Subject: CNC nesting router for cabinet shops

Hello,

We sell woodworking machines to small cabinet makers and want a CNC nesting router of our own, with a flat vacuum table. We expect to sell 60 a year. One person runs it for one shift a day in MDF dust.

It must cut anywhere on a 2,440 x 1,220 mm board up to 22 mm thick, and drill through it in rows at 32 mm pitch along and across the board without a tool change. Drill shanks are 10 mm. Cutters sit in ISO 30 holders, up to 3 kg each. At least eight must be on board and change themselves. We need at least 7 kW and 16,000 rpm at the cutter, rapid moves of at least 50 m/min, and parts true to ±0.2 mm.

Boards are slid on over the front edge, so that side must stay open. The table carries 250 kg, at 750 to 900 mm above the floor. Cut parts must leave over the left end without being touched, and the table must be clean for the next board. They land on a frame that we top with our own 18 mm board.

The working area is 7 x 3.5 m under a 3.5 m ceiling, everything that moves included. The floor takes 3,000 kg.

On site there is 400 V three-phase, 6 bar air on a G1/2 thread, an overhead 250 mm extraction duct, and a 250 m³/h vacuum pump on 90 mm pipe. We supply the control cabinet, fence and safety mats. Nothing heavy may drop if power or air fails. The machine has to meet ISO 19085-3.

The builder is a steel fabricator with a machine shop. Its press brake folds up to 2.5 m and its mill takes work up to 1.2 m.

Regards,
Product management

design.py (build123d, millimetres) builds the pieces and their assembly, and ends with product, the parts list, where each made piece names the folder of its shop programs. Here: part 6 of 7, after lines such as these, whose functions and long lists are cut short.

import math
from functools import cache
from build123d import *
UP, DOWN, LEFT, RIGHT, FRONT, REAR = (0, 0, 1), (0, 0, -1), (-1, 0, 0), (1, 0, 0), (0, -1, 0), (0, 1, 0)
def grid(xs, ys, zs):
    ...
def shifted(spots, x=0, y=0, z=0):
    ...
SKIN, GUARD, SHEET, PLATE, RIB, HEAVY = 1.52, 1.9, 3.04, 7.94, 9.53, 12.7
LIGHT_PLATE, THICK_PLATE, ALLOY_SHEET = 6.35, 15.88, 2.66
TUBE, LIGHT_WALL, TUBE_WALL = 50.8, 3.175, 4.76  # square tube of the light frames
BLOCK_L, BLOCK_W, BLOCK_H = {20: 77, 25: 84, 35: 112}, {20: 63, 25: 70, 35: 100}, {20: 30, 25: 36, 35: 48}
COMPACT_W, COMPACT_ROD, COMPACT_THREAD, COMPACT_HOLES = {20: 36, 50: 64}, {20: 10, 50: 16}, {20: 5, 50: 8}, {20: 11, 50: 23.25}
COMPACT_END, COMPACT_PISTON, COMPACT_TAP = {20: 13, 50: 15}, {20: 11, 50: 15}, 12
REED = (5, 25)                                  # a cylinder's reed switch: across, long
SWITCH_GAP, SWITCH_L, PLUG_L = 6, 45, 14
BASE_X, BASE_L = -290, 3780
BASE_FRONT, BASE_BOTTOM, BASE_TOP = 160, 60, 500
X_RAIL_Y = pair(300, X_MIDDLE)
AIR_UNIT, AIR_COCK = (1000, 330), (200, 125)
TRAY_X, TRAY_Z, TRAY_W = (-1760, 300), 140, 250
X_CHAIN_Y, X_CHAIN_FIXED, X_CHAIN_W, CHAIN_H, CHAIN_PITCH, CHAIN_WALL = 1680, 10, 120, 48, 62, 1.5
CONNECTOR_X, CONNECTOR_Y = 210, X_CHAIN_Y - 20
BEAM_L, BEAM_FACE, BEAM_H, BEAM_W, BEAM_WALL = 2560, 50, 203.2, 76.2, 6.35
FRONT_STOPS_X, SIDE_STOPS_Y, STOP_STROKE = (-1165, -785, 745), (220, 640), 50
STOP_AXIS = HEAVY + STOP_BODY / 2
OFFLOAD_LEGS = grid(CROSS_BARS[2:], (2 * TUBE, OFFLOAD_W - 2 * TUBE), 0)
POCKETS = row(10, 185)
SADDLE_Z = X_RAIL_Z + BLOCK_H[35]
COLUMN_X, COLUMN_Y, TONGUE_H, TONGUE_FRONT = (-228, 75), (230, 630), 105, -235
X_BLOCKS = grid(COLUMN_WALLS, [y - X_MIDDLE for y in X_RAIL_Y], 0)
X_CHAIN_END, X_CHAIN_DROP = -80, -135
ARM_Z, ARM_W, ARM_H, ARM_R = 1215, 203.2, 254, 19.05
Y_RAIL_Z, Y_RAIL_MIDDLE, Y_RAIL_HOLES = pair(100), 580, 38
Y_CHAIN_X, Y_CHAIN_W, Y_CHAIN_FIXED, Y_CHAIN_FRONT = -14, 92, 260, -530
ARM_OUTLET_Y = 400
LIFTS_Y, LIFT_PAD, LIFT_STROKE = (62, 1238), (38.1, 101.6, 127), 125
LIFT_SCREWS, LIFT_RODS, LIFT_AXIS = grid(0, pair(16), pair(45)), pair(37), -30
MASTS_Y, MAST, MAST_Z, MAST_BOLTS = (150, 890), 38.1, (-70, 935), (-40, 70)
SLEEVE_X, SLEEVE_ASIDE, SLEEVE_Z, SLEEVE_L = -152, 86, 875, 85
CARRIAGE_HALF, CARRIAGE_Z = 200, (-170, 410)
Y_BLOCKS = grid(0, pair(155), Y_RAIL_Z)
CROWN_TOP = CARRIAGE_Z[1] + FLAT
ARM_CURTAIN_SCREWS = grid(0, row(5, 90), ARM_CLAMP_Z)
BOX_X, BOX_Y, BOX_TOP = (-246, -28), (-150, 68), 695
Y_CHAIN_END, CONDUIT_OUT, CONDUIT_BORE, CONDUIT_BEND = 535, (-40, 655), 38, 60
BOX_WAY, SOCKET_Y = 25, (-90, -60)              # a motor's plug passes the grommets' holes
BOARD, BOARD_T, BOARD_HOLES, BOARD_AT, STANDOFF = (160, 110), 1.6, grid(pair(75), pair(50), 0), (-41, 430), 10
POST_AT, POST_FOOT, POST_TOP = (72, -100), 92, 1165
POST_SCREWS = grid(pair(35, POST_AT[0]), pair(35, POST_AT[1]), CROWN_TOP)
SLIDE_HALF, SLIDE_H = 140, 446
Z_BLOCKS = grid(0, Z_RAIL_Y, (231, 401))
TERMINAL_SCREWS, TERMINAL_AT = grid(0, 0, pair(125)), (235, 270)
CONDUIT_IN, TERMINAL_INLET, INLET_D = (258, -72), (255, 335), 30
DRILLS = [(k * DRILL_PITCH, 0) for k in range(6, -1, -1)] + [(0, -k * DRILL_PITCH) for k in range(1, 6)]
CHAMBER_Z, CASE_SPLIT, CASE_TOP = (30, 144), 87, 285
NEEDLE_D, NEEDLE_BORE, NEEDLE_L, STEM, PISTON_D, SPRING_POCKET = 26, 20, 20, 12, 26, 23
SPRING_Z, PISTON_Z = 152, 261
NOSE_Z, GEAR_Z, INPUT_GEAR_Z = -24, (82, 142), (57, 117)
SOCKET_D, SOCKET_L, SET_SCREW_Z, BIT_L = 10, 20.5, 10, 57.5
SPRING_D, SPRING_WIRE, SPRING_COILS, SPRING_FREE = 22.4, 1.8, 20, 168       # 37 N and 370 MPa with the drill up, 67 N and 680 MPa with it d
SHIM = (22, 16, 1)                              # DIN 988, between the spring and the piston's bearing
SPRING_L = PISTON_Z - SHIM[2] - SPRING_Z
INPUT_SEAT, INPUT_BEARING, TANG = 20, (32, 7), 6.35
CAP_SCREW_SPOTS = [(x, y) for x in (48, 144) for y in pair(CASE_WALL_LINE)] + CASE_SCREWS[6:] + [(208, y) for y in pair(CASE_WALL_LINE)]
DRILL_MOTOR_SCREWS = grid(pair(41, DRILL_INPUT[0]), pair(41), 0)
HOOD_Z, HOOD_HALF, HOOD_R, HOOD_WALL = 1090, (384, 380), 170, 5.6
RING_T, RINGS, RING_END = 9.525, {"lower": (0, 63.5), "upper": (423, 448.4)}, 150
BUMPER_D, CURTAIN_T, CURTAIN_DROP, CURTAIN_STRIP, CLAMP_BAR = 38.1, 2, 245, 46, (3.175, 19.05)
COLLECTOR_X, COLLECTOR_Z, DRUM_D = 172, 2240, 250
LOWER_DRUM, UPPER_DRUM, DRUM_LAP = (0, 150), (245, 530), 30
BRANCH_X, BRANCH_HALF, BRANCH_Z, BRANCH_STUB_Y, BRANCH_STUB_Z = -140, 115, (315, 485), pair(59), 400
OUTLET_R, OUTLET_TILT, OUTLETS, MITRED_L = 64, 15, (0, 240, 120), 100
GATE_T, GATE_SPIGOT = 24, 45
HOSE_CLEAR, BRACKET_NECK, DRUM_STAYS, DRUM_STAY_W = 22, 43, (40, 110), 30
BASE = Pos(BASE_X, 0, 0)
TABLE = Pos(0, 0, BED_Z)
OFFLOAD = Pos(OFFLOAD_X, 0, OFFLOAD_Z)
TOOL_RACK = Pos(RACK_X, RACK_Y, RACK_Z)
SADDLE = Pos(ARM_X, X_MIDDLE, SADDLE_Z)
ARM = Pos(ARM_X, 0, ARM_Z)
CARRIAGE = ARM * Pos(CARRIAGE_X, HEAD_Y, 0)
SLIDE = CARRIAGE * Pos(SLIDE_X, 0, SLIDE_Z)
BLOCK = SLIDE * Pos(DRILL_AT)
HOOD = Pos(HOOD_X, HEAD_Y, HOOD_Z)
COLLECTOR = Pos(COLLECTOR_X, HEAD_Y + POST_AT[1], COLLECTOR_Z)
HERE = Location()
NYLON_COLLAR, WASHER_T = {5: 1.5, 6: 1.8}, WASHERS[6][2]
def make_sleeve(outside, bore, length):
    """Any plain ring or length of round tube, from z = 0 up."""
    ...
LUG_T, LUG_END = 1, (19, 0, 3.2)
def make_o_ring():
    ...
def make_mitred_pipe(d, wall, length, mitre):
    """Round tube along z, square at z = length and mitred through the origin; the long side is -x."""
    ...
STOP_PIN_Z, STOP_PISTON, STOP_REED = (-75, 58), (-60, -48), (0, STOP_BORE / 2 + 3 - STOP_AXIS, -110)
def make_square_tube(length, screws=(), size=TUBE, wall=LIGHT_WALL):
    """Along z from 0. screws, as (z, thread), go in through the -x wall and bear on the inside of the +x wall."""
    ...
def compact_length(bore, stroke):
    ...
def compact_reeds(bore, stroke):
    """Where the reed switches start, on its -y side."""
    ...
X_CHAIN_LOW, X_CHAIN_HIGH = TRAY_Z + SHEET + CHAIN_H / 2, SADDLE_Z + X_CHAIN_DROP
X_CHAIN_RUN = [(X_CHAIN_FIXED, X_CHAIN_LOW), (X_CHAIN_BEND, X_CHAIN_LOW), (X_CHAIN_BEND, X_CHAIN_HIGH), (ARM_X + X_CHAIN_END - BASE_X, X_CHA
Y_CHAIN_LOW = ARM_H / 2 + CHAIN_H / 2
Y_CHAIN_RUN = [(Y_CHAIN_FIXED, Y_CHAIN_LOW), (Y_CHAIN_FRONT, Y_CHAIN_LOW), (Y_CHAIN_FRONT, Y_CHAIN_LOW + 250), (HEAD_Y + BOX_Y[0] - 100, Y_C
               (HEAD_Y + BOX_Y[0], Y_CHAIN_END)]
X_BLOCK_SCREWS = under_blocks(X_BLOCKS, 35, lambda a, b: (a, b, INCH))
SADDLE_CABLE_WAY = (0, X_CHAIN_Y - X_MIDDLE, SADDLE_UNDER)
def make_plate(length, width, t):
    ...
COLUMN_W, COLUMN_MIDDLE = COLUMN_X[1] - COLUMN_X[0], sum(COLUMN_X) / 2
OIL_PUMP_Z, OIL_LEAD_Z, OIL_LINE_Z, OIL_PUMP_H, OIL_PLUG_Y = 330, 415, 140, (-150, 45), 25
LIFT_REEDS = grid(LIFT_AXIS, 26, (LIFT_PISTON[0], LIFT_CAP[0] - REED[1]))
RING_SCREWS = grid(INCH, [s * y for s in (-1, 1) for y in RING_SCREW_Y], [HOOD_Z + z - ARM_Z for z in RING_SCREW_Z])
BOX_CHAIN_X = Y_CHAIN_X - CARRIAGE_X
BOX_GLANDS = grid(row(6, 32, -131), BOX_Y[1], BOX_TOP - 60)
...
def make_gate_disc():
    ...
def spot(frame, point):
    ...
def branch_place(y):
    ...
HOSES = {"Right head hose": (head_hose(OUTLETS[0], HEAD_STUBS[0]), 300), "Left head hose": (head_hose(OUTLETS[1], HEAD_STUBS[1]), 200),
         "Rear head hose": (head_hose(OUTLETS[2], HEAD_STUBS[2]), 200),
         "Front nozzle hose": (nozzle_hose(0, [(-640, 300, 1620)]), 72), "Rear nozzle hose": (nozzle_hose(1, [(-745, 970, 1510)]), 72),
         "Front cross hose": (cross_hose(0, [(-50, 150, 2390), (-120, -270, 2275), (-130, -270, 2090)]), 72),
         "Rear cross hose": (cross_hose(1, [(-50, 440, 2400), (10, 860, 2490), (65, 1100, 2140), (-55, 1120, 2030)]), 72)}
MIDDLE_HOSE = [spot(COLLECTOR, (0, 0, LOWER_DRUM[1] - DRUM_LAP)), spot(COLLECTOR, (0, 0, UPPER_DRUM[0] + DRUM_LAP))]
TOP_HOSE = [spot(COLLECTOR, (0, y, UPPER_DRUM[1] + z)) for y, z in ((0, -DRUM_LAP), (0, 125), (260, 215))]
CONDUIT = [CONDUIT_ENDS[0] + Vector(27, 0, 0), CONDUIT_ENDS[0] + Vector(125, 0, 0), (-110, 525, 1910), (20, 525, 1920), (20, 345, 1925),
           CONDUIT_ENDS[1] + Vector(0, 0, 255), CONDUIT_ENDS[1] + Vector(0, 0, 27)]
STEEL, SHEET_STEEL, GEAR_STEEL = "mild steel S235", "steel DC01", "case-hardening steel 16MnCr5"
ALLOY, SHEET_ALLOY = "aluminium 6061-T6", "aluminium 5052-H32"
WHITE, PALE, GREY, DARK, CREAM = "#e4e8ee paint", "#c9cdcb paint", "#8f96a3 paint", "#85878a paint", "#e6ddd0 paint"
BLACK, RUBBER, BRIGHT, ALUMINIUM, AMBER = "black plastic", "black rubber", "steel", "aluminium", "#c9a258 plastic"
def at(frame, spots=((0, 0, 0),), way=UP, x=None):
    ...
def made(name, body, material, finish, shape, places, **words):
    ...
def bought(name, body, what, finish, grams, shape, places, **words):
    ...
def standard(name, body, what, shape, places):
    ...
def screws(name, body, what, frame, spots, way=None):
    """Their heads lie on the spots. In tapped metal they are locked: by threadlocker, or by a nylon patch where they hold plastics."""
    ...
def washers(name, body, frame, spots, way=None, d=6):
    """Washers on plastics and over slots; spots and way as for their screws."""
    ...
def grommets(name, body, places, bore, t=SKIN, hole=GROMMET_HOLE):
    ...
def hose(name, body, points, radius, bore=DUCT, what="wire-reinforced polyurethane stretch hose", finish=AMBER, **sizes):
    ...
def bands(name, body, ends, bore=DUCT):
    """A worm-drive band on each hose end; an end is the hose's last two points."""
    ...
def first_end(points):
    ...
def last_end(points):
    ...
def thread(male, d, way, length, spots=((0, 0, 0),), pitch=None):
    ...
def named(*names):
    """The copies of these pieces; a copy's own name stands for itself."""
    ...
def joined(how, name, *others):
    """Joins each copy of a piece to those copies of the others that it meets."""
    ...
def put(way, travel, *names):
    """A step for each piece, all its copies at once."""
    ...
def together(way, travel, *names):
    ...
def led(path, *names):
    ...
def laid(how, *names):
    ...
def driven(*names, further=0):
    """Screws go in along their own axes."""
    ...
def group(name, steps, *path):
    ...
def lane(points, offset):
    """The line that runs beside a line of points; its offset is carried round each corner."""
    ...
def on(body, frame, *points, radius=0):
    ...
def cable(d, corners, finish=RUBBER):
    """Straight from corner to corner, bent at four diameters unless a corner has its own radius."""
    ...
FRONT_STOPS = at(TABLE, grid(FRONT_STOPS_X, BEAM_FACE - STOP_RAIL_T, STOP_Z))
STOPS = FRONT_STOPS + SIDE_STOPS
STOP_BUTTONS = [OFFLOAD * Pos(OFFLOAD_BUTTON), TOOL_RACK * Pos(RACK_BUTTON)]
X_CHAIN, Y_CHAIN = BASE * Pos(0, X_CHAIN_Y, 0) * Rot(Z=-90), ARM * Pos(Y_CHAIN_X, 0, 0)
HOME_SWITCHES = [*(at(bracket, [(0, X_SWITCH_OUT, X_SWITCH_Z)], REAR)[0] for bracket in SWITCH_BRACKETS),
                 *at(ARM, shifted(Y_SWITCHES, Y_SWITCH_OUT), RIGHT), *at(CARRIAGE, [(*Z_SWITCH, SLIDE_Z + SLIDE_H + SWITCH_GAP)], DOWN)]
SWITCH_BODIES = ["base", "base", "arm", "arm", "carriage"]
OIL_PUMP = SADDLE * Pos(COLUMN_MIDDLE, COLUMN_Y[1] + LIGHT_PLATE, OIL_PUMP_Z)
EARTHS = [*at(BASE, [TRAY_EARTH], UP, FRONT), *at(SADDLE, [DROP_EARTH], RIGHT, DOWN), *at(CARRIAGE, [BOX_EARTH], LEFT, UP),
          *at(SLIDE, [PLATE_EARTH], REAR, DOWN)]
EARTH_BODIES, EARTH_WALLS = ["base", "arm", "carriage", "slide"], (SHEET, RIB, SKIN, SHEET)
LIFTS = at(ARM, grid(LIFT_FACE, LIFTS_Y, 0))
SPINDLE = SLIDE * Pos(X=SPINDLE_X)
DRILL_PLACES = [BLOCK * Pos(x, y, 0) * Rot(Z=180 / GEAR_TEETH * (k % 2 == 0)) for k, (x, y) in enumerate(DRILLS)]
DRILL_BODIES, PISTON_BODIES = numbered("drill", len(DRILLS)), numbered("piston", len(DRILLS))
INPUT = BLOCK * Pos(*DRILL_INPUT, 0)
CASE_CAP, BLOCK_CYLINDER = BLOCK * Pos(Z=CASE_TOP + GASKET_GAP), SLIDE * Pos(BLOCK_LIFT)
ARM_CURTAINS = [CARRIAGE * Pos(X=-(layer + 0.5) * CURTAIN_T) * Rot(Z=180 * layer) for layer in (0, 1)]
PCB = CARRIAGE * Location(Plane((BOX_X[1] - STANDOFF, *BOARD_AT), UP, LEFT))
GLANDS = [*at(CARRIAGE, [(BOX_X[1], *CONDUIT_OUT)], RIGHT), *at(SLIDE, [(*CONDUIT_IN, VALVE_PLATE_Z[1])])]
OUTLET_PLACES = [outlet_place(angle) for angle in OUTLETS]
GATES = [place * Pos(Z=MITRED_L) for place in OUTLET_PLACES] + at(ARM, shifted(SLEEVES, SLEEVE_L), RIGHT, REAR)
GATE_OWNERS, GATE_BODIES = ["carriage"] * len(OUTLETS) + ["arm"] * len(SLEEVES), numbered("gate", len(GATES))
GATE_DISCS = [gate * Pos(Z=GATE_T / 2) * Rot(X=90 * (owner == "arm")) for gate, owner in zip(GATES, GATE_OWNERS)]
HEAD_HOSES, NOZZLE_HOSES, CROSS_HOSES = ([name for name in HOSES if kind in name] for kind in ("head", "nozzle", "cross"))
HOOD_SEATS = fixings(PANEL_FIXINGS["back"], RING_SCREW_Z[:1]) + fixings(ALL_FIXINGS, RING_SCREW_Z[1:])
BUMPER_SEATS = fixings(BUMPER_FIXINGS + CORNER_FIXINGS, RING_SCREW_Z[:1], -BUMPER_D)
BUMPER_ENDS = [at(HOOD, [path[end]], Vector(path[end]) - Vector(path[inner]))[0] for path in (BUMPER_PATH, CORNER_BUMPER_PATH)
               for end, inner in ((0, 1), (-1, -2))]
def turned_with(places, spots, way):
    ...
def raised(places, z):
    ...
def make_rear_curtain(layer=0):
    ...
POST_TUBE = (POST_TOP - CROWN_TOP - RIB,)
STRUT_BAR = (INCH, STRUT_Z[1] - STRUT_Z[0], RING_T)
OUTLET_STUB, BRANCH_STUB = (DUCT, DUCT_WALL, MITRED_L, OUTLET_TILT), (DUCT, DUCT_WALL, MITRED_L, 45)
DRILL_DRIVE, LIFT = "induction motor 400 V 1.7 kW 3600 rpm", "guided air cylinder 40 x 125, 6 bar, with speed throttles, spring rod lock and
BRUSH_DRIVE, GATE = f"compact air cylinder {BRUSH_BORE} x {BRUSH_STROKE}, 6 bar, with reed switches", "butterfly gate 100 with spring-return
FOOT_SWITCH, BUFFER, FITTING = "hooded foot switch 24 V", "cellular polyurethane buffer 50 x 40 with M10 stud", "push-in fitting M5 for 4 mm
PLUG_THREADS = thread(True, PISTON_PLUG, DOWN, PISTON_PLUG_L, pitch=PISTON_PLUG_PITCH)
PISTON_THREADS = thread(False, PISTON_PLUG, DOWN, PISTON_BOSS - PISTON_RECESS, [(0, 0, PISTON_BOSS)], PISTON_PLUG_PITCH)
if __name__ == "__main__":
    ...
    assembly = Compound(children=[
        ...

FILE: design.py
        *bought("Left-hand bit", DRILL_BODIES[1::2], "carbide-tipped dowel drill 8 x 57.5, left hand", "#d06a1e paint", 26, make_drill_bit(), raised(DRILL_PLACES[1::2], NOSE_Z + SOCKET_L)),  # Left-hand bit
        *screws("Bit screw", DRILL_BODIES, "ISO4026 M5x6", HERE, turned_with(DRILL_PLACES, [(NEEDLE_BORE / 2, 0, NOSE_Z + SET_SCREW_Z)], LEFT)),  # Bit screw
        *washers("Stem washer", DRILL_BODIES, BLOCK, at_height(DRILLS, PISTON_Z + BEARING_W), DOWN),  # Stem washer
        *screws("Stem screw", DRILL_BODIES, "ISO7380 M6x10", BLOCK, at_height(DRILLS, PISTON_Z + BEARING_W + WASHER_T), DOWN),  # Stem screw
        *made("Piston", PISTON_BODIES, ALLOY, ALUMINIUM, make_piston(), raised(DRILL_PLACES, PISTON_Z), threads=PISTON_THREADS),  # Piston
        *standard("Piston seal", PISTON_BODIES, "ORING 22x2", make_o_ring(), raised(DRILL_PLACES, PISTON_Z + sum(SEAL_GROOVE[:2]) / 2)),  # Piston seal
        *bought("Piston plug", PISTON_BODIES, "socket plug DIN 906 M14x1.5", "brass", 8, make_piston_plug(), raised(DRILL_PLACES, CASE_TOP - 1), threads=PLUG_THREADS),  # Piston plug
        *standard("Piston bearing outer ring", PISTON_BODIES, "BEARING 6800", make_sleeve(19, 13.4, BEARING_W), raised(DRILL_PLACES, PISTON_Z)),  # Piston bearing outer ring
        *standard("Piston bearing inner ring", DRILL_BODIES, "BEARING 6800", make_sleeve(12.9, 10, BEARING_W), raised(DRILL_PLACES, PISTON_Z)),  # Piston bearing inner ring
        *bought("Spring shim", PISTON_BODIES, "shim washer DIN 988 16x22x1", BRIGHT, 1.4, make_sleeve(*SHIM), raised(DRILL_PLACES, SPRING_Z + SPRING_L)),  # Spring shim
        *made("Return spring", "block", "spring steel", BRIGHT, make_sleeve(SPRING_D, SPRING_D - 2 * SPRING_WIRE, SPRING_L), raised(DRILL_PLACES, SPRING_Z)),  # Return spring
        *bought("Breather", "block", "sintered breather M5", "brass", 3, make_breather(), at(BLOCK, BREATHER[:1], BREATHER[1]), threads=thread(True, 5, DOWN, 5)),  # Breather
        *bought("Grease nipple", "block", "grease nipple M5", "zinc steel", 2, make_grease_nipple(), at(BLOCK, GREASE_NIPPLE[:1], GREASE_NIPPLE[1]), threads=thread(True, 5, DOWN, 5)),  # Grease nipple
        *bought("Air fitting", "block", FITTING, "nickel", 5, make_air_fitting(), [at(CASE_CAP, [s], way)[0] for s, way in AIR_PORTS], threads=thread(True, 5, DOWN, 5)),  # Air fitting
        *made("Input shaft", "drill input", GEAR_STEEL, BRIGHT, make_input_shaft(), INPUT),  # Input shaft
        *standard("Input bearing outer ring", "block", "BEARING 6804", make_sleeve(INPUT_BEARING[0], 24.3, INPUT_BEARING[1]), raised([INPUT], CASE_TOP - INPUT_BEARING[1])),  # Input bearing outer ring
        *standard("Input bearing inner ring", "drill input", "BEARING 6804", make_sleeve(23.8, INPUT_SEAT, INPUT_BEARING[1]), raised([INPUT], CASE_TOP - INPUT_BEARING[1])),  # Input bearing inner ring
        *made("Gasket", "block", "rubber NBR", RUBBER, make_gasket(), BLOCK * Pos(Z=CASE_TOP)),  # Gasket
        *made("Case cap", "block", ALLOY, ALUMINIUM, make_case_cap(), CASE_CAP),  # Case cap
        *screws("Case cap screw", "block", "ISO4762 M6x25", BLOCK, at_height(CAP_SCREW_SPOTS, DRILL_MOTOR_Z - 6.4), DOWN),  # Case cap screw
        *bought("Drill motor", "block", DRILL_DRIVE, BLACK, 6800, make_drill_motor(), raised([INPUT], DRILL_MOTOR_Z)),  # Drill motor
        *bought("Drill rotor", "drill input", DRILL_DRIVE, BRIGHT, 2000, make_drill_rotor(), raised([INPUT], DRILL_MOTOR_Z)),  # Drill rotor
        *screws("Drill motor screw", "block", "ISO4762 M6x25", BLOCK, shifted(DRILL_MOTOR_SCREWS, z=DRILL_MOTOR_Z + 10), DOWN),  # Drill motor screw
        # Hood
        *made("Lower ring", "carriage", STEEL, PALE, make_hood_ring("lower"), HOOD),  # Lower ring
        *made("Upper ring", "carriage", STEEL, PALE, make_hood_ring("upper"), HOOD),  # Upper ring

        *made("Strut", "carriage", STEEL, PALE, make_plate(*STRUT_BAR), [at(HOOD, [s], way, way.cross(Vector(UP)))[0] for s, way in fixings(STRUTS, [sum(STRUT_Z) / 2], HOOD_WALL + RING_T)]),  # Strut
        *screws("Ring screw", "carriage", "ISO4762 M6x20", CARRIAGE, shifted(RING_SCREWS, RING_T), LEFT),  # Ring screw
        *made("Hood corner", "carriage", "ABS", "#9a9da3 plastic", make_hood_panel("corner"), HOOD),  # Hood corner
        *made("Front window", "carriage", "PC", "clear", make_hood_panel("window"), HOOD),  # Front window
        *made("Side window", "carriage", "PC", "clear", make_hood_panel("side"), HOOD),  # Side window
        *made("Hood back", "carriage", "ABS", "#9a9da3 plastic", make_hood_panel("back"), HOOD),  # Hood back
        *washers("Hood washer", "carriage", HOOD, HOOD_SEATS),  # Hood washer
        *screws("Hood screw", "carriage", "ISO7380 M6x16", HOOD, [(s - way * WASHER_T, way) for s, way in HOOD_SEATS]),  # Hood screw
        *made("Bumper", "carriage", STEEL, PALE, make_bumper(), HOOD),  # Bumper
        *made("Corner bumper", "carriage", STEEL, GREY, make_bumper(CORNER_BUMPER_PATH, CORNER_FIXINGS), HOOD),  # Corner bumper
        *bought("Bumper plug", "carriage", "ribbed plug for 38 tube", BLACK, 6, make_tube_plug(), BUMPER_ENDS, material="TPE"),  # Bumper plug
        *made("Bumper sleeve", "carriage", STEEL, PALE, make_sleeve(*BUMPER_SLEEVE), [at(HOOD, [s], way)[0] for s, way in BUMPER_SEATS]),  # Bumper sleeve
        *screws("Bumper screw", "carriage", "ISO7380 M6x50", HOOD, BUMPER_SEATS),  # Bumper screw
        *made("Front curtain", "carriage", "PVC", "#8a7568 plastic", make_curtain(), HOOD),  # Front curtain
        *made("Rear curtain", "carriage", "PVC", "#8a7568 plastic", make_rear_curtain(), HOOD),  # Rear curtain
        *made("Front outer curtain", "carriage", "PVC", "#8a7568 plastic", make_curtain(1), HOOD),  # Front outer curtain
        *made("Rear outer curtain", "carriage", "PVC", "#8a7568 plastic", make_rear_curtain(1), HOOD),  # Rear outer curtain
        *made("Clamp bar", "carriage", STEEL, GREY, make_clamp_bar(), [HOOD, HOOD * Pos(Z=2 * CLAMP_Z) * Rot(X=180)]),  # Clamp bar
        *screws("Curtain screw", "carriage", "ISO7380 M5x16", HOOD, fixings(CLAMP_FIXINGS, [CLAMP_Z], CLAMP_INSET)),  # Curtain screw
        *made("Arm curtain", "carriage", "PVC", "#8a7568 plastic", make_arm_curtain(), ARM_CURTAINS),  # Arm curtain
        *made("Arm clamp bar", "carriage", STEEL, GREY, make_arm_clamp_bar(), CARRIAGE * Pos(X=-2 * CURTAIN_T)),  # Arm clamp bar
        *screws("Arm curtain screw", "carriage", "ISO7380 M5x16", CARRIAGE, shifted(ARM_CURTAIN_SCREWS, -2 * CURTAIN_T - CLAMP_BAR[0]), RIGHT),  # Arm curtain screw
        # Dust collector
        *made("Post foot", "carriage", STEEL, GREY, make_post_foot(), CARRIAGE * Pos(*POST_AT, CROWN_TOP)),  # Post foot
        *screws("Post screw", "carriage", "ISO4762 M8x25", CARRIAGE, shifted(POST_SCREWS, z=RIB), DOWN),  # Post screw
        *made("Post", "carriage", STEEL, GREY, make_square_tube(*POST_TUBE), CARRIAGE * Pos(*POST_AT, CROWN_TOP + RIB)),  # Post
        *made("Collector bracket", "carriage", STEEL, GREY, make_collector_bracket(), COLLECTOR),  # Collector bracket
        *made("Lower drum", "carriage", SHEET_STEEL, GREY, make_drum(LOWER_DRUM), COLLECTOR),  # Lower drum
        *made("Upper drum", "carriage", SHEET_STEEL, GREY, make_drum(UPPER_DRUM, True), COLLECTOR),  # Upper drum
        *made("Drum stay", "carriage", STEEL, GREY, make_drum_stay(), [COLLECTOR * Rot(Z=angle - 180) for angle in DRUM_STAYS]),  # Drum stay
        *grommets("Drum plug", "carriage", at(COLLECTOR, DRUM_PLUG_SEAT[:1], -DRUM_PLUG_SEAT[1]), 0, SKIN + 0.5),  # Drum plug
        *made("Drum floor", "carriage", SHEET_STEEL, GREY, make_drum_floor(), COLLECTOR),  # Drum floor
        *made("Branch", "carriage", SHEET_STEEL, GREY, make_branch(), COLLECTOR),  # Branch
        *made("Branch lid", "carriage", SHEET_STEEL, GREY, make_branch_lid(), at(COLLECTOR, grid(0, 0, (BRANCH_Z[0] - SKIN, BRANCH_Z[1])))),  # Branch lid
        *made("Outlet stub", "carriage", STEEL, GREY, make_mitred_pipe(*OUTLET_STUB), OUTLET_PLACES),  # Outlet stub
        *made("Branch stub", "carriage", STEEL, GREY, make_mitred_pipe(*BRANCH_STUB), [branch_place(y) for y in BRANCH_STUB_Y]),  # Branch stub
        *bought("Blast gate", GATE_OWNERS, GATE, ALUMINIUM, 620, make_blast_gate(), GATES),  # Blast gate
        *bought("Gate disc", GATE_BODIES, GATE, ALUMINIUM, 80, make_gate_disc(), GATE_DISCS),  # Gate disc
        *hose("Right head hose", "carriage", *HOSES["Right head hose"]),  # Right head hose
        *hose("Left head hose", "carriage", *HOSES["Left head hose"]),  # Left head hose
        *hose("Rear head hose", "carriage", *HOSES["Rear head hose"]),  # Rear head hose
        *hose("Front nozzle hose", "arm", *HOSES["Front nozzle hose"]),  # Front nozzle hose
        *hose("Rear nozzle hose", "arm", *HOSES["Rear nozzle hose"]),  # Rear nozzle hose
        *hose("Front cross hose", "carriage", *HOSES["Front cross hose"]),  # Front cross hose
        *hose("Rear cross hose", "carriage", *HOSES["Rear cross hose"]),  # Rear cross hose
        *hose("Middle hose", "carriage", MIDDLE_HOSE, 0, DRUM_D, finish="#94753f plastic"),  # Middle hose
        *hose("Top hose", "carriage", TOP_HOSE, 135, DRUM_D),  # Top hose
        *bands("Gate clamp", "carriage", [first_end(HOSES[name][0]) for name in HEAD_HOSES]),  # Gate clamp
        *bands("Funnel clamp", "slide", [last_end(HOSES[name][0]) for name in HEAD_HOSES]),  # Funnel clamp
        *bands("Nozzle clamp", "sweeper", [first_end(HOSES[name][0]) for name in NOZZLE_HOSES]),  # Nozzle clamp
        *bands("Sleeve clamp", "arm", [last_end(HOSES[name][0]) for name in NOZZLE_HOSES + CROSS_HOSES]),  # Sleeve clamp
        *bands("Branch clamp", "carriage", [first_end(HOSES[name][0]) for name in CROSS_HOSES]),  # Branch clamp
        *bands("Drum clamp", "carriage", [first_end(MIDDLE_HOSE), last_end(MIDDLE_HOSE), first_end(TOP_HOSE)], DRUM_D),  # Drum clamp
    ])

    def hinge(name, on, moves, place, axis=UP, **words):
        return {"name": name, "type": "hinge", "on": on, "moves": moves, "at": list(place.position), "axis": list(axis), **words}

    def slide(name, on, moves, place, axis, span, **words):
        return {"name": name, "type": "slide", "on": on, "moves": moves, "at": list(place.position), "axis": list(axis), "range": list(span), **words}

    def stop(joint, value, *between):
        return {"joint": joint, "at": value, "between": list(between)}

    def clamped(band, hoses, stubs):
        return [[copy, other, "clamp"] for copy, *others in zip(named(band), named(*hoses), stubs) for other in others]

    def rack_drive(k, axis):
        """The bench steps of a rack drive: reducer, plate, pinion, servo."""
        return [*together(UP, 50, f"Reducer-{k}", f"Reducer output-{k}", f"Reducer input-{k}"), *put(DOWN, 100, f"Motor plate-{k}"),
                *driven(f"{axis} reducer screw"),
                *put(DOWN, 50, f"Pinion-{k}"), *together(UP, 50, f"{axis} servo", f"{axis} rotor"), *driven(f"{axis} servo screw")]

    def earth(k):
        return [*driven(f"Earth stud-{k}"), *put(EARTHS[k - 1].z_axis.direction, 25, f"Earth lug-{k}"), *driven(f"Earth nut-{k}")]

    def sleeved(seats):
        return [step for k in seats for step in put(-BUMPER_SEATS[k][1], 50, f"Bumper sleeve-{k + 1}")]

    def plugged(*ends):
        return [step for k in ends for step in put(BUMPER_ENDS[k].z_axis.direction, 15, f"Bumper plug-{k + 1}")]

    TO_RACK = spot(TOOL_RACK, (-55, POCKETS[-2], 0)) - SPINDLE.position        # to the place in front of the empty fork
    DRILL_NUMBERS, STOP_NUMBERS = range(1, len(DRILLS) + 1), range(1, len(STOPS) + 1)
    IN_COLUMN = [copy for copy, (x, y, _) in zip(named("X block screw"), X_BLOCK_SCREWS) if y > COLUMN_Y[0] and COLUMN_X[0] < x < COLUMN_X[1]]

    joins = [
        # Base and arm are too long for the mill: their seats are stitch-welded while clamped to a straightedge, then ground and tapped
        *joined("weld", "Diaphragm", "Middle front wall", "End front wall", "Rear wall", "Left deck", "Right deck", "Keel"),
        *joined("weld", "End front wall", "Middle front wall", "Left deck", "Right deck", "Left end plate", "Right end plate"),
        *joined("weld", "Rear wall", "Rear wall", "Left end plate", "Right end plate", "Chain tray", "Rear rail seat"),
        ["Rear wall-1", "Left deck-1", "weld"], ["Rear wall-2", "Right deck-1", "weld"],
        *joined("weld", "Left deck", "Right deck", "Middle front wall", "Left end plate", "Front rail seat", "Table pad", "Vacuum riser", "Keel"),
        *joined("weld", "Right deck", "Middle front wall", "Right end plate", "Front rail seat", "Table pad", "Keel"),
        *joined("weld", "Foot bracket", "Middle front wall", "End front wall", "Rear wall"),
        *joined("weld", "Stop bar", "Left deck", "Right deck"), *joined("weld", "Switch bracket", "Left deck", "Right deck"),
        *joined("weld", "Vacuum main", "Vacuum riser", "Left end plate"),
        *joined("weld", "Table rib", "Front beam", "Rear beam", "Plenum", "Sill"),
        *joined("weld", "End rib", "Front beam", "Rear beam", "Plenum", "Sill"),
        *joined("weld", "Plenum stub", "Plenum"),
        *joined("weld", "Offload rail", "Cross bar", "Tied cross bar"), *joined("weld", "Offload leg", "Cross bar"),
        *joined("weld", "Tie sleeve", "Tied cross bar"),
        *joined("weld", "Rack beam", "Rack end", "Actuator plate", "Rack post"), *joined("weld", "Rack brace", "Rack rail", "Rack leg"),
        *joined("weld", "Rack rail", "Rack post", "Rack leg", "Button plate"),
        *joined("weld", "Stay", "Rack leg", "Stay plate"),
        *joined("weld", "Lid arm", "Rack lid"),
        *joined("weld", "Column side", "Saddle", "Column front", "Tongue top", "Column top"),
        *joined("weld", "Column front", "Saddle", "Column top", "Tongue top"), *joined("weld", "Saddle", "Chain drop", "Saddle striker"),
        *joined("weld", "Arm", "Column top", "Y rail seat", "Y rack seat", "Buffer lug", "Lift pad"),
        *joined("weld", "Nozzle back", "Sweeper shoe", "Nozzle front", "Nozzle top"), *joined("weld", "Nozzle front", "Sweeper shoe"),
        *joined("weld", "Duct stub", "Nozzle top", "Front funnel", "Rear funnel"),
        *joined("weld", "Sleeve lug", "Mast", "Duct sleeve"), *joined("weld", "Box front", "Box back", "Box side"),
        *joined("weld", "Box side", "Box back"),
        *joined("weld", "Funnel side", "Dust pan", "Front funnel", "Rear funnel"), *joined("weld", "Funnel face", "Dust pan", "Front funnel"),
        *joined("weld", "Dust pan", "Front funnel", "Rear funnel", "Skirt"),
        *joined("weld", "Strut", "Lower ring", "Upper ring"),
        *([sleeve, "Bumper-1" if k < len(BUMPER_FIXINGS) else "Corner bumper-1", "weld"] for k, sleeve in enumerate(named("Bumper sleeve"))),
        *joined("weld", "Post", "Post foot", "Collector bracket", "Drum floor"), *joined("weld", "Drum stay", "Lower drum", "Upper drum"),
        *joined("weld", "Collector bracket", "Lower drum", "Upper drum", "Drum floor", "Branch"),
        *joined("weld", "Drum floor", "Lower drum", "Outlet stub"),
        *joined("weld", "Branch", "Upper drum", "Branch lid", "Branch stub"),
        *joined("press", "Offload foot", "Offload leg"), *joined("press", "Rack foot", "Rack leg"), *joined("press", "Standoff", "Box back"),
        *([plug, tube, "press"] for plug, tube in zip(named("Bumper plug"), ["Bumper-1"] * 2 + ["Corner bumper-1"] * 2)),
        # A rivet nut is upset behind the wall, and is drawn as it goes in
        *joined("press", "Rivet nut", "Offload rail"), *joined("press", "X datum pin", "Rear rail seat"),
        *joined("press", "Y datum pin", "Y rail seat"), *joined("press", "Rack datum pin", "Y rack seat"),
        *joined("press", "Pinion", "Reducer output"), *joined("press", "Seal cord", "Grid plate"),
        *joined("press", "Needle bearing", "Lower case"), *joined("press", "Case dowel", "Lower case"), *joined("press", "Cap dowel", "Upper case"),
        *joined("press", "Piston bearing outer ring", "Piston"),
        *joined("press", "Input bearing outer ring", "Upper case"), *joined("press", "Input bearing inner ring", "Input shaft"),
        *joined("clamp", "Coupling", "Ball screw", "Z rotor"),
        # The collets clamp the bits; the spindle's sprung gripper pulls a holder into its taper by the stud
        *joined("clamp", "Tool holder", "Spindle shaft", "Compression bit", "Grooving bit", "Surfacing bit"),
        *joined("snap", "Tool holder", "Fork"), *joined("snap", "Box grommet", "Box back"), *joined("snap", "Hatch grommet", "Hatch"),
        *joined("snap", "Blanking plug", "Box front"), *joined("snap", "Drum plug", "Upper drum"),
        *joined("snap", "Beam grommet", "Front beam"), *joined("snap", "Saddle grommet", "Saddle"),
        *joined("snap", "Arm", "Arm grommet"),
        *joined("glue", "Z buffer", "Fixed support", "Loose support"), *joined("rests", "Spoilboard", "Grid plate"),
        *([gate, stub, "clamp"] for gate, stub in zip(named("Blast gate"), named("Outlet stub", "Duct sleeve"))),
        *clamped("Gate clamp", HEAD_HOSES, named("Blast gate")), *clamped("Funnel clamp", HEAD_HOSES, named("Duct stub")[2:]),
        *clamped("Nozzle clamp", NOZZLE_HOSES, named("Duct stub")[:2]),
        *clamped("Sleeve clamp", NOZZLE_HOSES + CROSS_HOSES, named("Duct sleeve") + named("Blast gate")[len(OUTLETS):]),
        *clamped("Branch clamp", CROSS_HOSES, named("Branch stub")), *clamped("Conduit clamp", ["Conduit"] * 2, named("Conduit gland")),
        *clamped("Drum clamp", ["Middle hose", "Middle hose", "Top hose"], named("Lower drum", "Upper drum", "Upper drum")),
        *clamped("Vacuum clamp", ["Vacuum sleeve"] * 2, named("Vacuum riser", "Plenum stub")),
    ]

    order = [
        *put(UP, 50, "Middle front wall"), *put(FRONT, 300, "End front wall"), *put(REAR, 300, "Diaphragm"), *put(UP, 200, "Keel"),
        *put(REAR, 200, "Rear wall-1", "Rear wall-2"),
        *put(LEFT, 1250, "Vacuum main"), *put(UP, 250, "Vacuum riser", "Left deck", "Right deck"), *put(LEFT, 50, "Left end plate"),
        *put(RIGHT, 50, "Right end plate"),
        *put(UP, 150, "Front rail seat", "Rear rail seat", "Table pad", "Stop bar", "Switch bracket"), *put(DOWN, 100, "Foot bracket"),
        *put(REAR, 150, "Chain tray"),
        *together(FRONT, 100, *named("Upper foot nut")[:4]), *together(REAR, 300, *named("Upper foot nut")[4:]),
        *put(DOWN, 130, "Foot stud", "Lower foot nut", "Foot pad"),
        *put(FRONT, 100, "Middle panel", "End panel"), *driven("Panel screw"), *put(UP, 200, "Chip cover"), *driven("Cover screw"),
        *together(LEFT, 50, "Vacuum valve", "Valve disc"), *put(LEFT, 50, "Vacuum pipe"), *driven("Valve screw"),
        *put(LEFT, 50, "Air cock", "Air unit"), *put(FRONT, 60, "Home switch-1", "Home switch-2"),
        *driven("Air unit screw", "Switch nut-1", "Switch nut-2", further=30),
        *put(UP, 150, "X datum pin", "X rail", "X rack"), *driven("X rail screw", "X rack screw"),
        *together(LEFT, 2100, "X block-1", "X block-3"), *together(RIGHT, 2100, "X block-2", "X block-4"),
        *together(RIGHT, 20, *named("X buffer")[:4]), *together(LEFT, 20, *named("X buffer")[4:]),
        *put(UP, 400, "Connector"), *driven("Connector screw", "Connector nut"), *earth(1),
        *group("arm", [*put(UP, 50, "Saddle"), *put(UP, 50, "Column side", "Column front", "Tongue top", "Column top", "Arm", "Y rack seat"),
                       *put(DOWN, 50, "Chain drop", "Saddle striker", "X rack oiler"),
                       *put(RIGHT, 100, "Y rail seat", "Buffer lug"), *put(LEFT, 150, "Lift pad"), *put(DOWN, 40, "Saddle grommet", "Arm grommet-1"),
                       *put(UP, 40, "Arm grommet-2"), *earth(2)], (0, 0, 300)),
        *together(UP, 145, *(copy for copy in named("X block screw") if copy not in IN_COLUMN)), *led([(0, 0, 45), (0, 450, 0)], *IN_COLUMN),
        *group("x drive", rack_drive(1, "X"), (0, 0, 90), (0, 450, 0)), *driven("X drive washer", "X drive screw"),
        *laid("threaded", "X chain"), *driven("X chain foot screw", "X chain nut", "X chain end screw"),
        *put(REAR, 50, "Hatch", "Hatch grommet", "Oil pump"), *driven("Hatch screw", "Oil pump screw"),
        *put(UP, 60, "Vacuum sleeve"),
        *group("table frame", [*put(UP, 50, "Sill"), *put(UP, 300, "Table rib", "Plenum", "End rib"), *put(FRONT, 50, "Front beam"),
                               *put(REAR, 50, "Rear beam"), *put(DOWN, 250, "Plenum stub"),
                               *put(REAR, 20, "Beam grommet"), *put(FRONT, 20, "Gauge fitting")], (0, 0, 180), (0, -1500, 0)),
        *driven("Sill screw", further=260), *laid("opened", "Vacuum clamp"),
        *led([(0, 0, 20), (0, -1400, 0)], "Grid plate"), *driven("Grid screw", further=20), *put(UP, 40, "Port"), *laid("threaded", "Seal cord"),
        *led([(0, 0, 20), (0, -1400, 0)], "Spoilboard"),
        *put(FRONT, 100, "Stop rail", "Gauge", "Coupler", "Beam plug"), *driven("Stop rail screw"),
        *together(FRONT, 100, "Gun coupler", "Air coil", "Blow gun"),
        *put(LEFT, 700, *(f"Slot nut-{k}" for k in (6, 8, 5, 7, 2, 4, 1, 3))), *put(RIGHT, 700, *(f"Slot nut-{k}" for k in (9, 11, 10, 12))),
        *together(FRONT, 100, *named("Stop plate")[:3]), *together(LEFT, 100, *named("Stop plate")[3:]),
        *driven("Front stop screw", "Side stop screw"),
        *(step for k in STOP_NUMBERS
          for step in (together(FRONT, 100, f"Stop cylinder-{k}", f"Stop pin-{k}") if k <= len(FRONT_STOPS) else led([(0, 0, -30), (-150, 0, 0)],
                  f"Stop cylinder-{k}", f"Stop pin-{k}"))),
        *driven("Stop cylinder screw"), *put(RIGHT, 100, "Tool probe"), *driven("End fitting screw"),
        *put(RIGHT, 100, "Y datum pin", "Y rail"), *put(UP, 50, "Rack datum pin", "Y rack"), *driven("Y rail screw", "Y rack screw"),
        *together(FRONT, 900, "Y block-1", "Y block-3"), *together(REAR, 1300, "Y block-2", "Y block-4"), *put(REAR, 20, "Y buffer-1", "Y buffer-2"),
        *put(FRONT, 20, "Y buffer-3", "Y buffer-4"), *put(RIGHT, 70, "Home switch-3", "Home switch-4"),
        *led([(-60, 0, 0), (0, -400, 0)], "Switch nut-3"), *led([(-60, 0, 0), (0, 400, 0)], "Switch nut-4"),
        *put(FRONT, 50, "Arm cap-1"), *put(REAR, 50, "Arm cap-2"), *driven("Arm cap screw"),
        *group("carriage", [*put(UP, 50, "Carriage"), *put(LEFT, 50, "Striker", "Shelf", "Arm curtain-1", "Arm curtain-2", "Arm clamp bar"),
                            *driven("Striker screw", "Shelf screw", "Arm curtain screw"), *put(DOWN, 30, "Y rack oiler")], (300, 0, 0)),
        *driven("Y block screw"),
        *group("y drive", rack_drive(2, "Y"), (0, 0, 300)), *driven("Y drive washer", "Y drive screw"),
        *put(RIGHT, 100, "Z rail"), *driven("Z rail screw"), *together(UP, 300, "Z block-1", "Z block-2"),
        *together(UP, 150, "Z block-3", "Z block-4"),
        *group("z screw", [*together(UP, 50, "Ball screw", "Ball nut"), *put(DOWN, 420, "Nut housing"), *driven("Nut screw"),
                           *put(DOWN, 60, "Z buffer-1", "Loose support"),
                           *put(UP, 160, "Z buffer-2", "Fixed support", "Locknut")], (150, 0, 0)),
        *driven("Support screw"), *put(UP, 60, "Coupling"),
        *group("slide", [*put(UP, 50, "Slide"), *put(RIGHT, 50, "Cheek"), *driven("Cheek screw")], (100, 0, 0)),
        *driven("Z block screw", "Housing screw"),
        *put(UP, 50, "Crown"), *driven("Crown screw"), *together(UP, 100, "Z servo", "Z rotor"), *driven("Z servo screw"),
        *put(UP, 250, "Home switch-5"), *driven("Switch nut-5", further=30),
        *together(RIGHT, 260, "Spindle", "Spindle shaft"), *driven("Spindle screw"),
        *group("drilling block", [
            *put(UP, 50, "Upper case"), *(step for k in DRILL_NUMBERS for step in put(DOWN, 200, f"Drill spindle-{k}")),
            *put(DOWN, 230, "Input shaft"), *put(UP, 150, "Return spring", "Spring shim"),
            *(step for k in DRILL_NUMBERS for step in group(f"piston {k}", [
                *put(UP, 20, f"Piston-{k}"), *together(DOWN, 20, f"Piston bearing outer ring-{k}", f"Piston bearing inner ring-{k}"),
                *put(UP, 30, f"Piston seal-{k}")], (0, 0, 45))),
            *driven("Stem washer", "Stem screw", further=20), *put(UP, 20, "Piston plug"),
            *together(UP, 30, "Input bearing outer ring", "Input bearing inner ring"),
            *group("lower case", [*put(UP, 50, "Lower case"), *put(DOWN, 30, "Needle bearing"), *put(UP, 20, "Case dowel")], (0, 0, -130)),
            *driven("Case screw"),
            *put(DOWN, 30, "Right-hand bit", "Left-hand bit"), *driven("Bit screw"), *put(UP, 30, "Cap dowel", "Gasket", "Case cap"),
            *driven("Case cap screw"), *together(UP, 30, "Drill motor", "Drill rotor"), *driven("Drill motor screw"),
            *(step for k, (_, way) in enumerate(AIR_PORTS, 1) for step in put(way, 20, f"Air fitting-{k}")), *put(REAR, 20, "Breather"),
            *put(RIGHT, 20, "Grease nipple"),
            *group("drill plate", [*put(UP, 50, "Drill plate"), *put(LEFT, 50, "Drill guide"), *driven("Drill guide screw")], (-50, 0, 0)),
            *driven("Mount screw"),
            *group("bridge", [*put(UP, 50, "Bridge"), *put(RIGHT, 50, "Block rail"), *driven("Block rail screw")], (0, 0, -300)),
            *group("block lift", [*put(UP, 50, "Lift bracket"), *together(UP, 60, "Block cylinder", "Block rod"),
                                  *driven("Block cylinder screw")], (0, 0, 60)), *driven("Lift bracket screw")], (400, 0, 0)),
        *driven("Bridge screw"),
        *group("dust shoe", [*put(UP, 50, "Dust pan"), *put(UP, 160, "Front funnel", "Rear funnel", "Funnel side", "Funnel face"),
                             *together(UP, 50, *named("Duct stub")[2:]), *put(DOWN, 50, "Skirt-1", "Skirt-2"),
                             *put(FRONT, 50, "Funnel cover"), *driven("Funnel cover screw"),
                             *(step for k in (1, 2) for step in together(UP, 30, f"Brush cylinder-{k}", f"Brush rod-{k}")),
                             *driven("Brush cylinder screw"),
                             *group("brush", [*put(UP, 50, "Brush ring"), *put(DOWN, 50, "Brush"), *driven("Brush screw")], (0, 0, -130)),
                             *driven("Brush rod screw")], (0, 0, -120), (750, 0, 0)), *driven("Pan screw", further=120),
        *group("valves", [*put(UP, 50, "Valve plate"), *earth(4), *put(FRONT, 50, "Valve terminal", "Release valve"),
                          *driven("Terminal screw", "Terminal nut"), *put(UP, 50, "Conduit gland-2"), *put(DOWN, 15, "Gland nut-2")], (0, 0, 400)),
        *driven("Valve plate screw"),
        *led([(0, 0, -165), (0, -800, 0)], "Tool holder-10"), *led([(0, 0, -90), (0, -800, 0)], "Compression bit-4"),
        *group("hood frame", [*put(UP, 50, "Lower ring"), *put(UP, 50, "Strut", "Upper ring")], (0, 0, 750)), *driven("Ring screw"),
        *put(FRONT, 200, "Hood corner", "Front window"), *put(RIGHT, 100, "Side window"), *put(REAR, 200, "Hood back"),
        *driven("Hood washer", "Hood screw"),
        *group("bumper", [*put(UP, 50, "Bumper"), *sleeved(range(len(BUMPER_FIXINGS))), *plugged(0, 1)], (70, -70, 0)),
        *group("corner bumper", [*put(UP, 50, "Corner bumper"), *sleeved(range(len(BUMPER_FIXINGS), len(BUMPER_SEATS))), *plugged(2, 3)], (0, -90, 0)),
        *driven("Bumper screw"),
        *put(FRONT, 250, "Front curtain", "Front outer curtain", "Clamp bar-1"), *put(REAR, 250, "Rear curtain", "Rear outer curtain", "Clamp bar-2"),
        *driven("Curtain screw"),
        *group("junction box", [*put(UP, 50, "Box back"), *put(FRONT, 250, "Box front"), *put(LEFT, 50, "Box side"),
                                *put(RIGHT, 20, "Standoff", "Conduit gland-1"),
                                *led([(-30, 0, 0), (0, 0, -60), (-220, 0, 0)], "Gland nut-1"), *put(LEFT, 230, "Valve board"),
                                *driven("Board screw", further=220), *earth(3),
                                *led([(0, 0, -60), (-200, 0, 0)], "Chain socket"), *driven("Socket screw"),
                                *put(REAR, 20, "Box grommet"), *put(FRONT, 20, "Blanking plug")], (0, 0, 400)),
        *driven("Box screw"), *laid("threaded", "Y chain"), *driven("Y chain foot screw", "Y chain end screw", "Y chain nut"),
        *put(LEFT, 50, "Box lid"), *driven("Box lid screw"),
        *group("collector", [*put(UP, 50, "Post foot"), *put(UP, 50, "Post"), *put(RIGHT, 50, "Collector bracket", "Lower drum"),
                             *group("upper drum", [*put(UP, 50, "Upper drum"), *put(LEFT, 100, "Branch", "Branch lid", "Branch stub")], (200, 0, 0)),
                             *put(DOWN, 50, "Drum floor"), *put(DOWN, 50, *named("Outlet stub")),
                             *put(REAR, 100, "Drum stay"), *put(-DRUM_PLUG_SEAT[1], 20, "Drum plug")], (0, 0, 300)), *driven("Post screw"),
        *(step for k in (1, 2) for step in together(LEFT, 200, f"Lift cylinder-{k}", f"Lift rods-{k}")), *driven("Lift screw"),
        *(step for k in (1, 2) for step in group(f"mast {k}", [*put(UP, 50, f"Mast-{k}"), *put(RIGHT, 50, f"Sleeve lug-{k}"),
                                                               *put(RIGHT, 120, f"Duct sleeve-{k}")], (-200, 0, 0))), *driven("Mast screw"),
        *(step for k, gate in enumerate(GATES, 1) for step in together(gate.z_axis.direction, 40, f"Blast gate-{k}", f"Gate disc-{k}")),
        *group("sweeper", [*put(UP, 50, "Sweeper shoe"), *put(UP, 50, "Nozzle back"), *put(LEFT, 50, "Nozzle front"), *put(UP, 50, "Nozzle top"),
                           *together(UP, 50, *named("Duct stub")[:2]),
                           *put(DOWN, 70, "Sweeper lip"), *driven("Lip screw", "Lip washer", "Lip nut", further=5)], (-300, 0, 0)),
        *driven("Shoe screw", further=160), *driven("Shoe nut"),
        *laid("threaded", "Conduit", "Middle hose", "Top hose", *HOSES),
        *laid("opened", "Conduit clamp", "Gate clamp", "Funnel clamp", "Nozzle clamp", "Sleeve clamp", "Branch clamp", "Drum clamp"),
        *group("tool rack", [
            *put(UP, 50, "Rack rail"), *put(DOWN, 50, "Rack leg"), *put(LEFT, 50, "Stay", "Stay plate", "Rack brace"),
            *put(UP, 100, "Rack post", "Rack beam", "Rack end", "Actuator plate"), *put(FRONT, 50, "Button plate"),
            *put(DOWN, 50, "Rack foot"), *put(UP, 50, "Fork"), *driven("Fork washer", "Fork screw"), *together(LEFT, 80, *named("Tool holder")[:9]),
            *together(DOWN, 40, *named("Compression bit")[:3], "Grooving bit", "Surfacing bit"),
            *group("rack lid", [*put(UP, 50, "Rack lid"), *put(DOWN, 50, "Lid arm")], (0, 0, 200)),
            *together(FRONT, 40, "Lid actuator", "Actuator shaft"), *driven("Actuator screw"), *put(REAR, 40, "Pivot screw")], (200, 0, 0)),
        *driven("Stay screw"),
        *group("offload frame", [*put(UP, 50, "Offload rail"), *put(UP, 60, "Tied cross bar", "Cross bar"), *put(RIGHT, 50, "Tie sleeve"),
                                 *put(DOWN, 50, "Offload leg", "Offload foot"),
                                 *put(FRONT, 60, "Rivet nut", "Fascia"), *driven("Fascia screw")], (-1100, 0, 0)), *driven("Tie screw"),
        *put(FRONT, 50, "Stop button"), *driven("Button screw", "Button nut"),
        *together(FRONT, 200, "Pedal hood", "Treadle"),
    ]

    # ---- Cable ways
    BLUE, MILKY, EARTH, LANE = "#2f7fc8 plastic", "white plastic", "#7fa832 plastic", 12
    PLUG_X, LEFT_END, RIGHT_END = BASE_X + CONNECTOR_X, BASE_X - BASE_L / 2, BASE_X + BASE_L / 2
    AIR = BASE * Pos(-BASE_L / 2, *AIR_UNIT)
    TRUNK = [*on("base", X_CHAIN, (0, CONNECTOR_X - 30, X_CHAIN_LOW)), *on("base", X_CHAIN, *((0, *p) for p in X_CHAIN_RUN[1:3]), radius=130),
             *on("arm", SADDLE, (*SADDLE_CABLE_WAY[:2], X_CHAIN_DROP), radius=55),
             *on("arm", ARM, (0, X_CHAIN_Y, 0), (Y_CHAIN_X, ARM_OUTLET_Y, 0), radius=70),
             *on("arm", Y_CHAIN, (0, ARM_OUTLET_Y, Y_CHAIN_LOW + 24), (0, Y_CHAIN_FIXED + 40, Y_CHAIN_LOW), radius=42),
             *on("arm", Y_CHAIN, *((0, *p) for p in Y_CHAIN_RUN[1:3]), radius=119),
             *on("carriage", Y_CHAIN, (0, *Y_CHAIN_RUN[3]), radius=119), *on("carriage", CARRIAGE, (BOX_CHAIN_X, SOCKET_Y[0], Y_CHAIN_END))]
    HEAD_LOOP = [*on("carriage", CARRIAGE, (BOX_X[1] - 70, *CONDUIT_OUT)), *on("carriage", HERE, *CONDUIT[1:5], radius=CONDUIT_BEND),
                 *on("slide", HERE, CONDUIT[5], radius=CONDUIT_BEND), *on("slide", GLANDS[1], (0, 0, -55))]

    def beside_way(way, offset):
        """A lane's bends are concentric with those of its way."""
        line = [corner[1] for corner in way]
        inward = [Vector(), *((b - a).cross(c - b).cross(b - a).normalized() for a, b, c in zip(line, line[1:], line[2:])), Vector()]
        return [(body, p, radius and radius - (p - q).dot(n)) for (body, q, radius), p, n in zip(way, lane(line, offset), inward)]

    def trunk(across, up, count=None):
        """A lane from the connector through the X chain, the column, the arm and the Y chain to the socket in the junction box."""
        return beside_way(TRUNK, (0, across * LANE + 2, up * LANE + 2))[:count]

    def from_socket(across, up):
        end = trunk(across, up)[-1][1]
        return on("carriage", HERE, *(end + Vector(0, SOCKET_Y[1] - SOCKET_Y[0] + y, 0) for y in (0, 45)))

    def to_head(d, across, up, onward, finish=RUBBER):
        """A lead through both chains, and its plugged continuation on the head."""
        return [cable(d, trunk(across, up), finish), cable(d, [*from_socket(across, up), *onward], finish)]

    def in_column(across, up, z):
        """Where a lane passes this height over the saddle."""
        corner = trunk(across, up)[3][1]
        return on("arm", HERE, (corner.X, corner.Y, SADDLE_Z + z))

    def loop(across, up):
        """A lane from the junction box through the conduit to the slide."""
        return beside_way(HEAD_LOOP, (0, across, up))

    REED_LANE = (10.5, -8.5)

    def servo_lead(body, servo, frame, length, encoder):
        z = length + (15 if encoder else -22)
        return on(body, servo, (0, frame / 2 + 95, z), (0, frame / 2 + 22, z))

    def grommet(k, x=0, z=0):
        return on("carriage", CARRIAGE, *(Vector(BOX_GLANDS[k]) + Vector(x, y, z) for y in (-65, 65)))

    def to_board(y):
        return on("carriage", PCB, (60, y, 60), (60, y, BOARD_T + 10))

    def to_switch(k):
        return on(SWITCH_BODIES[k], HOME_SWITCHES[k], *((0, 0, -SWITCH_L - z) for z in (30 + PLUG_L, PLUG_L)))

    def x_switch_lead(k, end):
        """Along the deck and over its end."""
        plug, bend = (p for _, p, _ in to_switch(k)[::-1])
        return cable(4, to_connector(k / 2, plug, bend, (end, bend.Y, bend.Z), (end, X_RAIL_Y[0], BASE_TOP)))

    def to_spindle(k):
        """Over the valve plate's roof to a port on the spindle's top."""
        x, y, z = SPINDLE_PORTS[k]
        return on("slide", SPINDLE, (x, -150, z + 45), (x, y, z + 45), (x, y, z + 12))

    def to_spindle_box(k):
        return on("slide", SPINDLE, *(Vector(SPINDLE_PLUGS[k]) + Vector(0, -y, 0) for y in (55, 16)))

    def to_lug(k):
        return on(EARTH_BODIES[k], EARTHS[k], Vector(LUG_END) + Vector(30, 0, 0), LUG_END)

    def to_terminal(x, z=0):
        return on("slide", SLIDE, *((TERMINAL_INLET[0] + x, y, TERMINAL_INLET[1] + z) for y in (-100, -SLIDE_HALF - SHEET)))

    def to_floor(k, *points):
        """From something on the base down to the floor, and back to its lane behind the base."""
        x, y, _ = points[-1]
        return on("base", HERE, *points, (x, y, 4), (x, CONNECTOR_Y - 45 + 10 * k, 4))

    def to_connector(k, *points):
        way = to_floor(k, *points)
        y = way[-1][1].Y
        return [*way, *on("base", HERE, (PLUG_X + 150, y, 4), (PLUG_X + 150, y, 290), (PLUG_X, y, 290), (PLUG_X, y, TRAY_Z + SHEET + 85))]

    def air_outlet(x, z, reach):
        return [spot(AIR, (x, y, z)) for y in (75, 75 + reach)]

    def over_deck(y, x, z):
        """From the air unit's top over the end plate, and along the deck to the table."""
        return [spot(AIR, (-34, y, -15)), *((u, v, z) for u, v in ((LEFT_END - 34, AIR_UNIT[0] + y), (LEFT_END - 34, SIDE_STOPS_Y[1]),
                                                                   (x, SIDE_STOPS_Y[1])))]

    def in_beam(x, z, *ys):
        return [spot(TABLE, (x, BEAM_FACE + y, z)) for y in ys]

    def valve_port(k, x):
        return on("slide", SLIDE, *((dx, -SLIDE_HALF - SHEET - 10, TERMINAL_AT[1] + VALVE_ROWS[k]) for dx in (TERMINAL_AT[0] + 44, x)))

    def drill_tube(k):
        """It arches over the drilling block, with slack for the block's stroke."""
        port, way = AIR_PORTS[k]
        tip, bend = (spot(CASE_CAP, Vector(port) + Vector(way) * reach) for reach in (14, 40))
        arch = on("slide", SLIDE, (312, -120, 345 + 5 * k))
        return cable(4, [*valve_port(k, 312), *arch, *on("block", HERE, (bend.X, bend.Y, spot(SLIDE, (0, 0, 340)).Z), bend, tip)], BLUE)

    def cylinder_ports(place, bore, stroke, k):
        """To the rod's or the piston's side of a compact cylinder, on its -y face."""
        z = (COMPACT_END[bore] / 2, compact_length(bore, stroke) - COMPACT_END[bore] / 2)[k]
        return on("slide", place, *((10, -COMPACT_W[bore] / 2 - y, z) for y in (20, 0)))

    def reed_lead(place, bore, stroke, k):
        return on("slide", place, *(Vector(compact_reeds(bore, stroke)[k]) + Vector(0, -y, REED[1] + z) for y, z in ((16, 16), (0, 0))))

    BRUSH_WAYS_X = (294, 306)

    def to_brush(k, z):
        """From beside the terminal round the funnels' hoses to a brush cylinder."""
        x = BRUSH_WAYS_X[k]
        way = ([(x, -278, z), (480, -278, z)], [(x, -122, z + 90), (x, 135, z + 90), (245, 165, z), (160, 278, z)])[k]
        return on("slide", SLIDE, *way)

    # The gates' tubes: their ways from the post round the drum
    GATE_WAYS = ([(-70, 150, -12), (110, 140, -12), (245, 25, -30)], [(-155, 30, -25), (-150, -110, -25), (-140, -215, -35)], [(-190, 130, -40)])
    BY_POST = on("carriage", CARRIAGE, (BOX_GLANDS[5][0], BOX_Y[1] + 65, 780), *((POST_AT[0], POST_AT[1] + TUBE / 2 + 4, z) for z in (840, 940)))

    def to_gate(k):
        return on(GATE_OWNERS[k], GATES[k], *((x, 0, GATE_T / 2) for x in (150, 120)))

    def lift_tube(k, x, z):
        """Along the arm and over its edge to a lift: to the port under its piston, or to its rod lock."""
        return [*on("arm", ARM, *((x, y, ARM_H / 2 + 5) for y in (ARM_OUTLET_Y + 60, LIFTS_Y[k] + x + 80))),
                *on("arm", LIFTS[k], (22, x + 80, ARM_H / 2 + 5), (22, x + 80, z), (LIFT_AXIS + 28, x + 80, z))]

    def mast_tube(k):
        """Up the mast's back to a sweeper gate, which shuts as the sweeper lifts."""
        x, y = -(ARM_W + MAST) / 2, MASTS_Y[k] + MAST / 2 + 5
        return cable(4, [*on("arm", ARM, (-88, y, ARM_H / 2 + 5), (x, y, ARM_H / 2 + 5), (x, y, SLEEVE_Z - 130)),
                         *on("arm", GATES[len(OUTLETS) + k], (150, -100, GATE_T / 2)), *to_gate(len(OUTLETS) + k)], MILKY)

    def lift_lead(k, reed):
        top = Vector(LIFT_REEDS[reed]) + Vector(0, 0, REED[1] / 2)
        return [*on("arm", ARM, *((-94, y, ARM_H / 2 + 10) for y in (ARM_OUTLET_Y + 60, LIFTS_Y[k] + 50))),
                *on("arm", LIFTS[k], top + Vector(20, 24, 0), top + Vector(0, REED[0] / 2, 0))]

    STOP_INLETS = [spot(place, (0, -STOP_AXIS, -165)) for place in STOPS]

    # One button's lead follows the offload frame's legs and cross bar to the rear; the other drops beside the tool rack
    FRONT_LEG, REAR_LEG = (spot(OFFLOAD, leg) + Vector(TUBE / 2 + 4, 0, -TUBE / 2) for leg in OFFLOAD_LEGS[::2])
    BUTTON_WAYS = ([spot(STOP_BUTTONS[0], (0, 60, -150)), FRONT_LEG + Vector(0, 0, -200), FRONT_LEG, REAR_LEG,
                    REAR_LEG + Vector(0, 0, -600), REAR_LEG + Vector(20, 0, -700)], [spot(STOP_BUTTONS[1], (-45, 60, -260))])

    def stop_run(a, b):
        """From one stop to the next; the run between the far front ones lies behind the beam."""
        start, end = STOP_INLETS[a], STOP_INLETS[b]
        if (a, b) == (1, 2):
            return [start, start + Vector(40, 40, -45), start + Vector(120, 150, -8), end + Vector(-120, 150, -8), end + Vector(-20, 30, -35), end]
        sag = 75 if (a, b) == (0, 1) else 45
        return [start, start + (end - start) * 0.12 + Vector(0, 0, -sag), end + (start - end) * 0.2 + Vector(0, 20, -sag), end]

    def to_reed(k):
        return [spot(STOPS[k], Vector(STOP_REED) + Vector(0, y, -z)) for y, z in ((4, 50), (0, 0))]

    def stop_lead(a, b):
        """The stops' reed switches lie in series, and close when all the pins are down."""
        return cable(4, on("base", HERE, *to_reed(a)[::-1], *(p + Vector(0, 0, -8) for p in stop_run(a, b)[1:-1]), *to_reed(b), radius=40))

    STOP_CHAIN = ((4, 3), (3, 0), (0, 1), (1, 2))

    def oil(body, frame, *points, feed=()):
        return cable(4, [*feed, *on(body, frame, *points)], MILKY)

    def from_pump(x):
        return [*on("arm", OIL_PUMP, (x, 45, OIL_PUMP_H[0])),
                *on("arm", SADDLE, *((COLUMN_MIDDLE + x, COLUMN_Y[1] + y, OIL_LINE_Z) for y in (LIGHT_PLATE + 45, -30)))]

    X_NIPPLES = [(x - math.copysign(BLOCK_L[35] / 2, x), y, -9) for x, y, _ in X_BLOCKS]
    Y_NIPPLES = [(-6, y - math.copysign(BLOCK_L[25] / 2, y), z) for _, y, z in Y_BLOCKS]
    Z_NIPPLES = [(-4, y, z - math.copysign(BLOCK_L[25] / 2, z - Z_BLOCKS[0][2] - 1)) for _, y, z in Z_BLOCKS]
    Y_FEEDS = [(-6, Y_BLOCKS[-1][1] + BLOCK_L[25] / 2, z) for z in Y_RAIL_Z]
    Y_EDGE = [[feed, (-6, CARRIAGE_HALF + 14, feed[2]), (12, CARRIAGE_HALF + 14, feed[2])] for feed in Y_FEEDS]
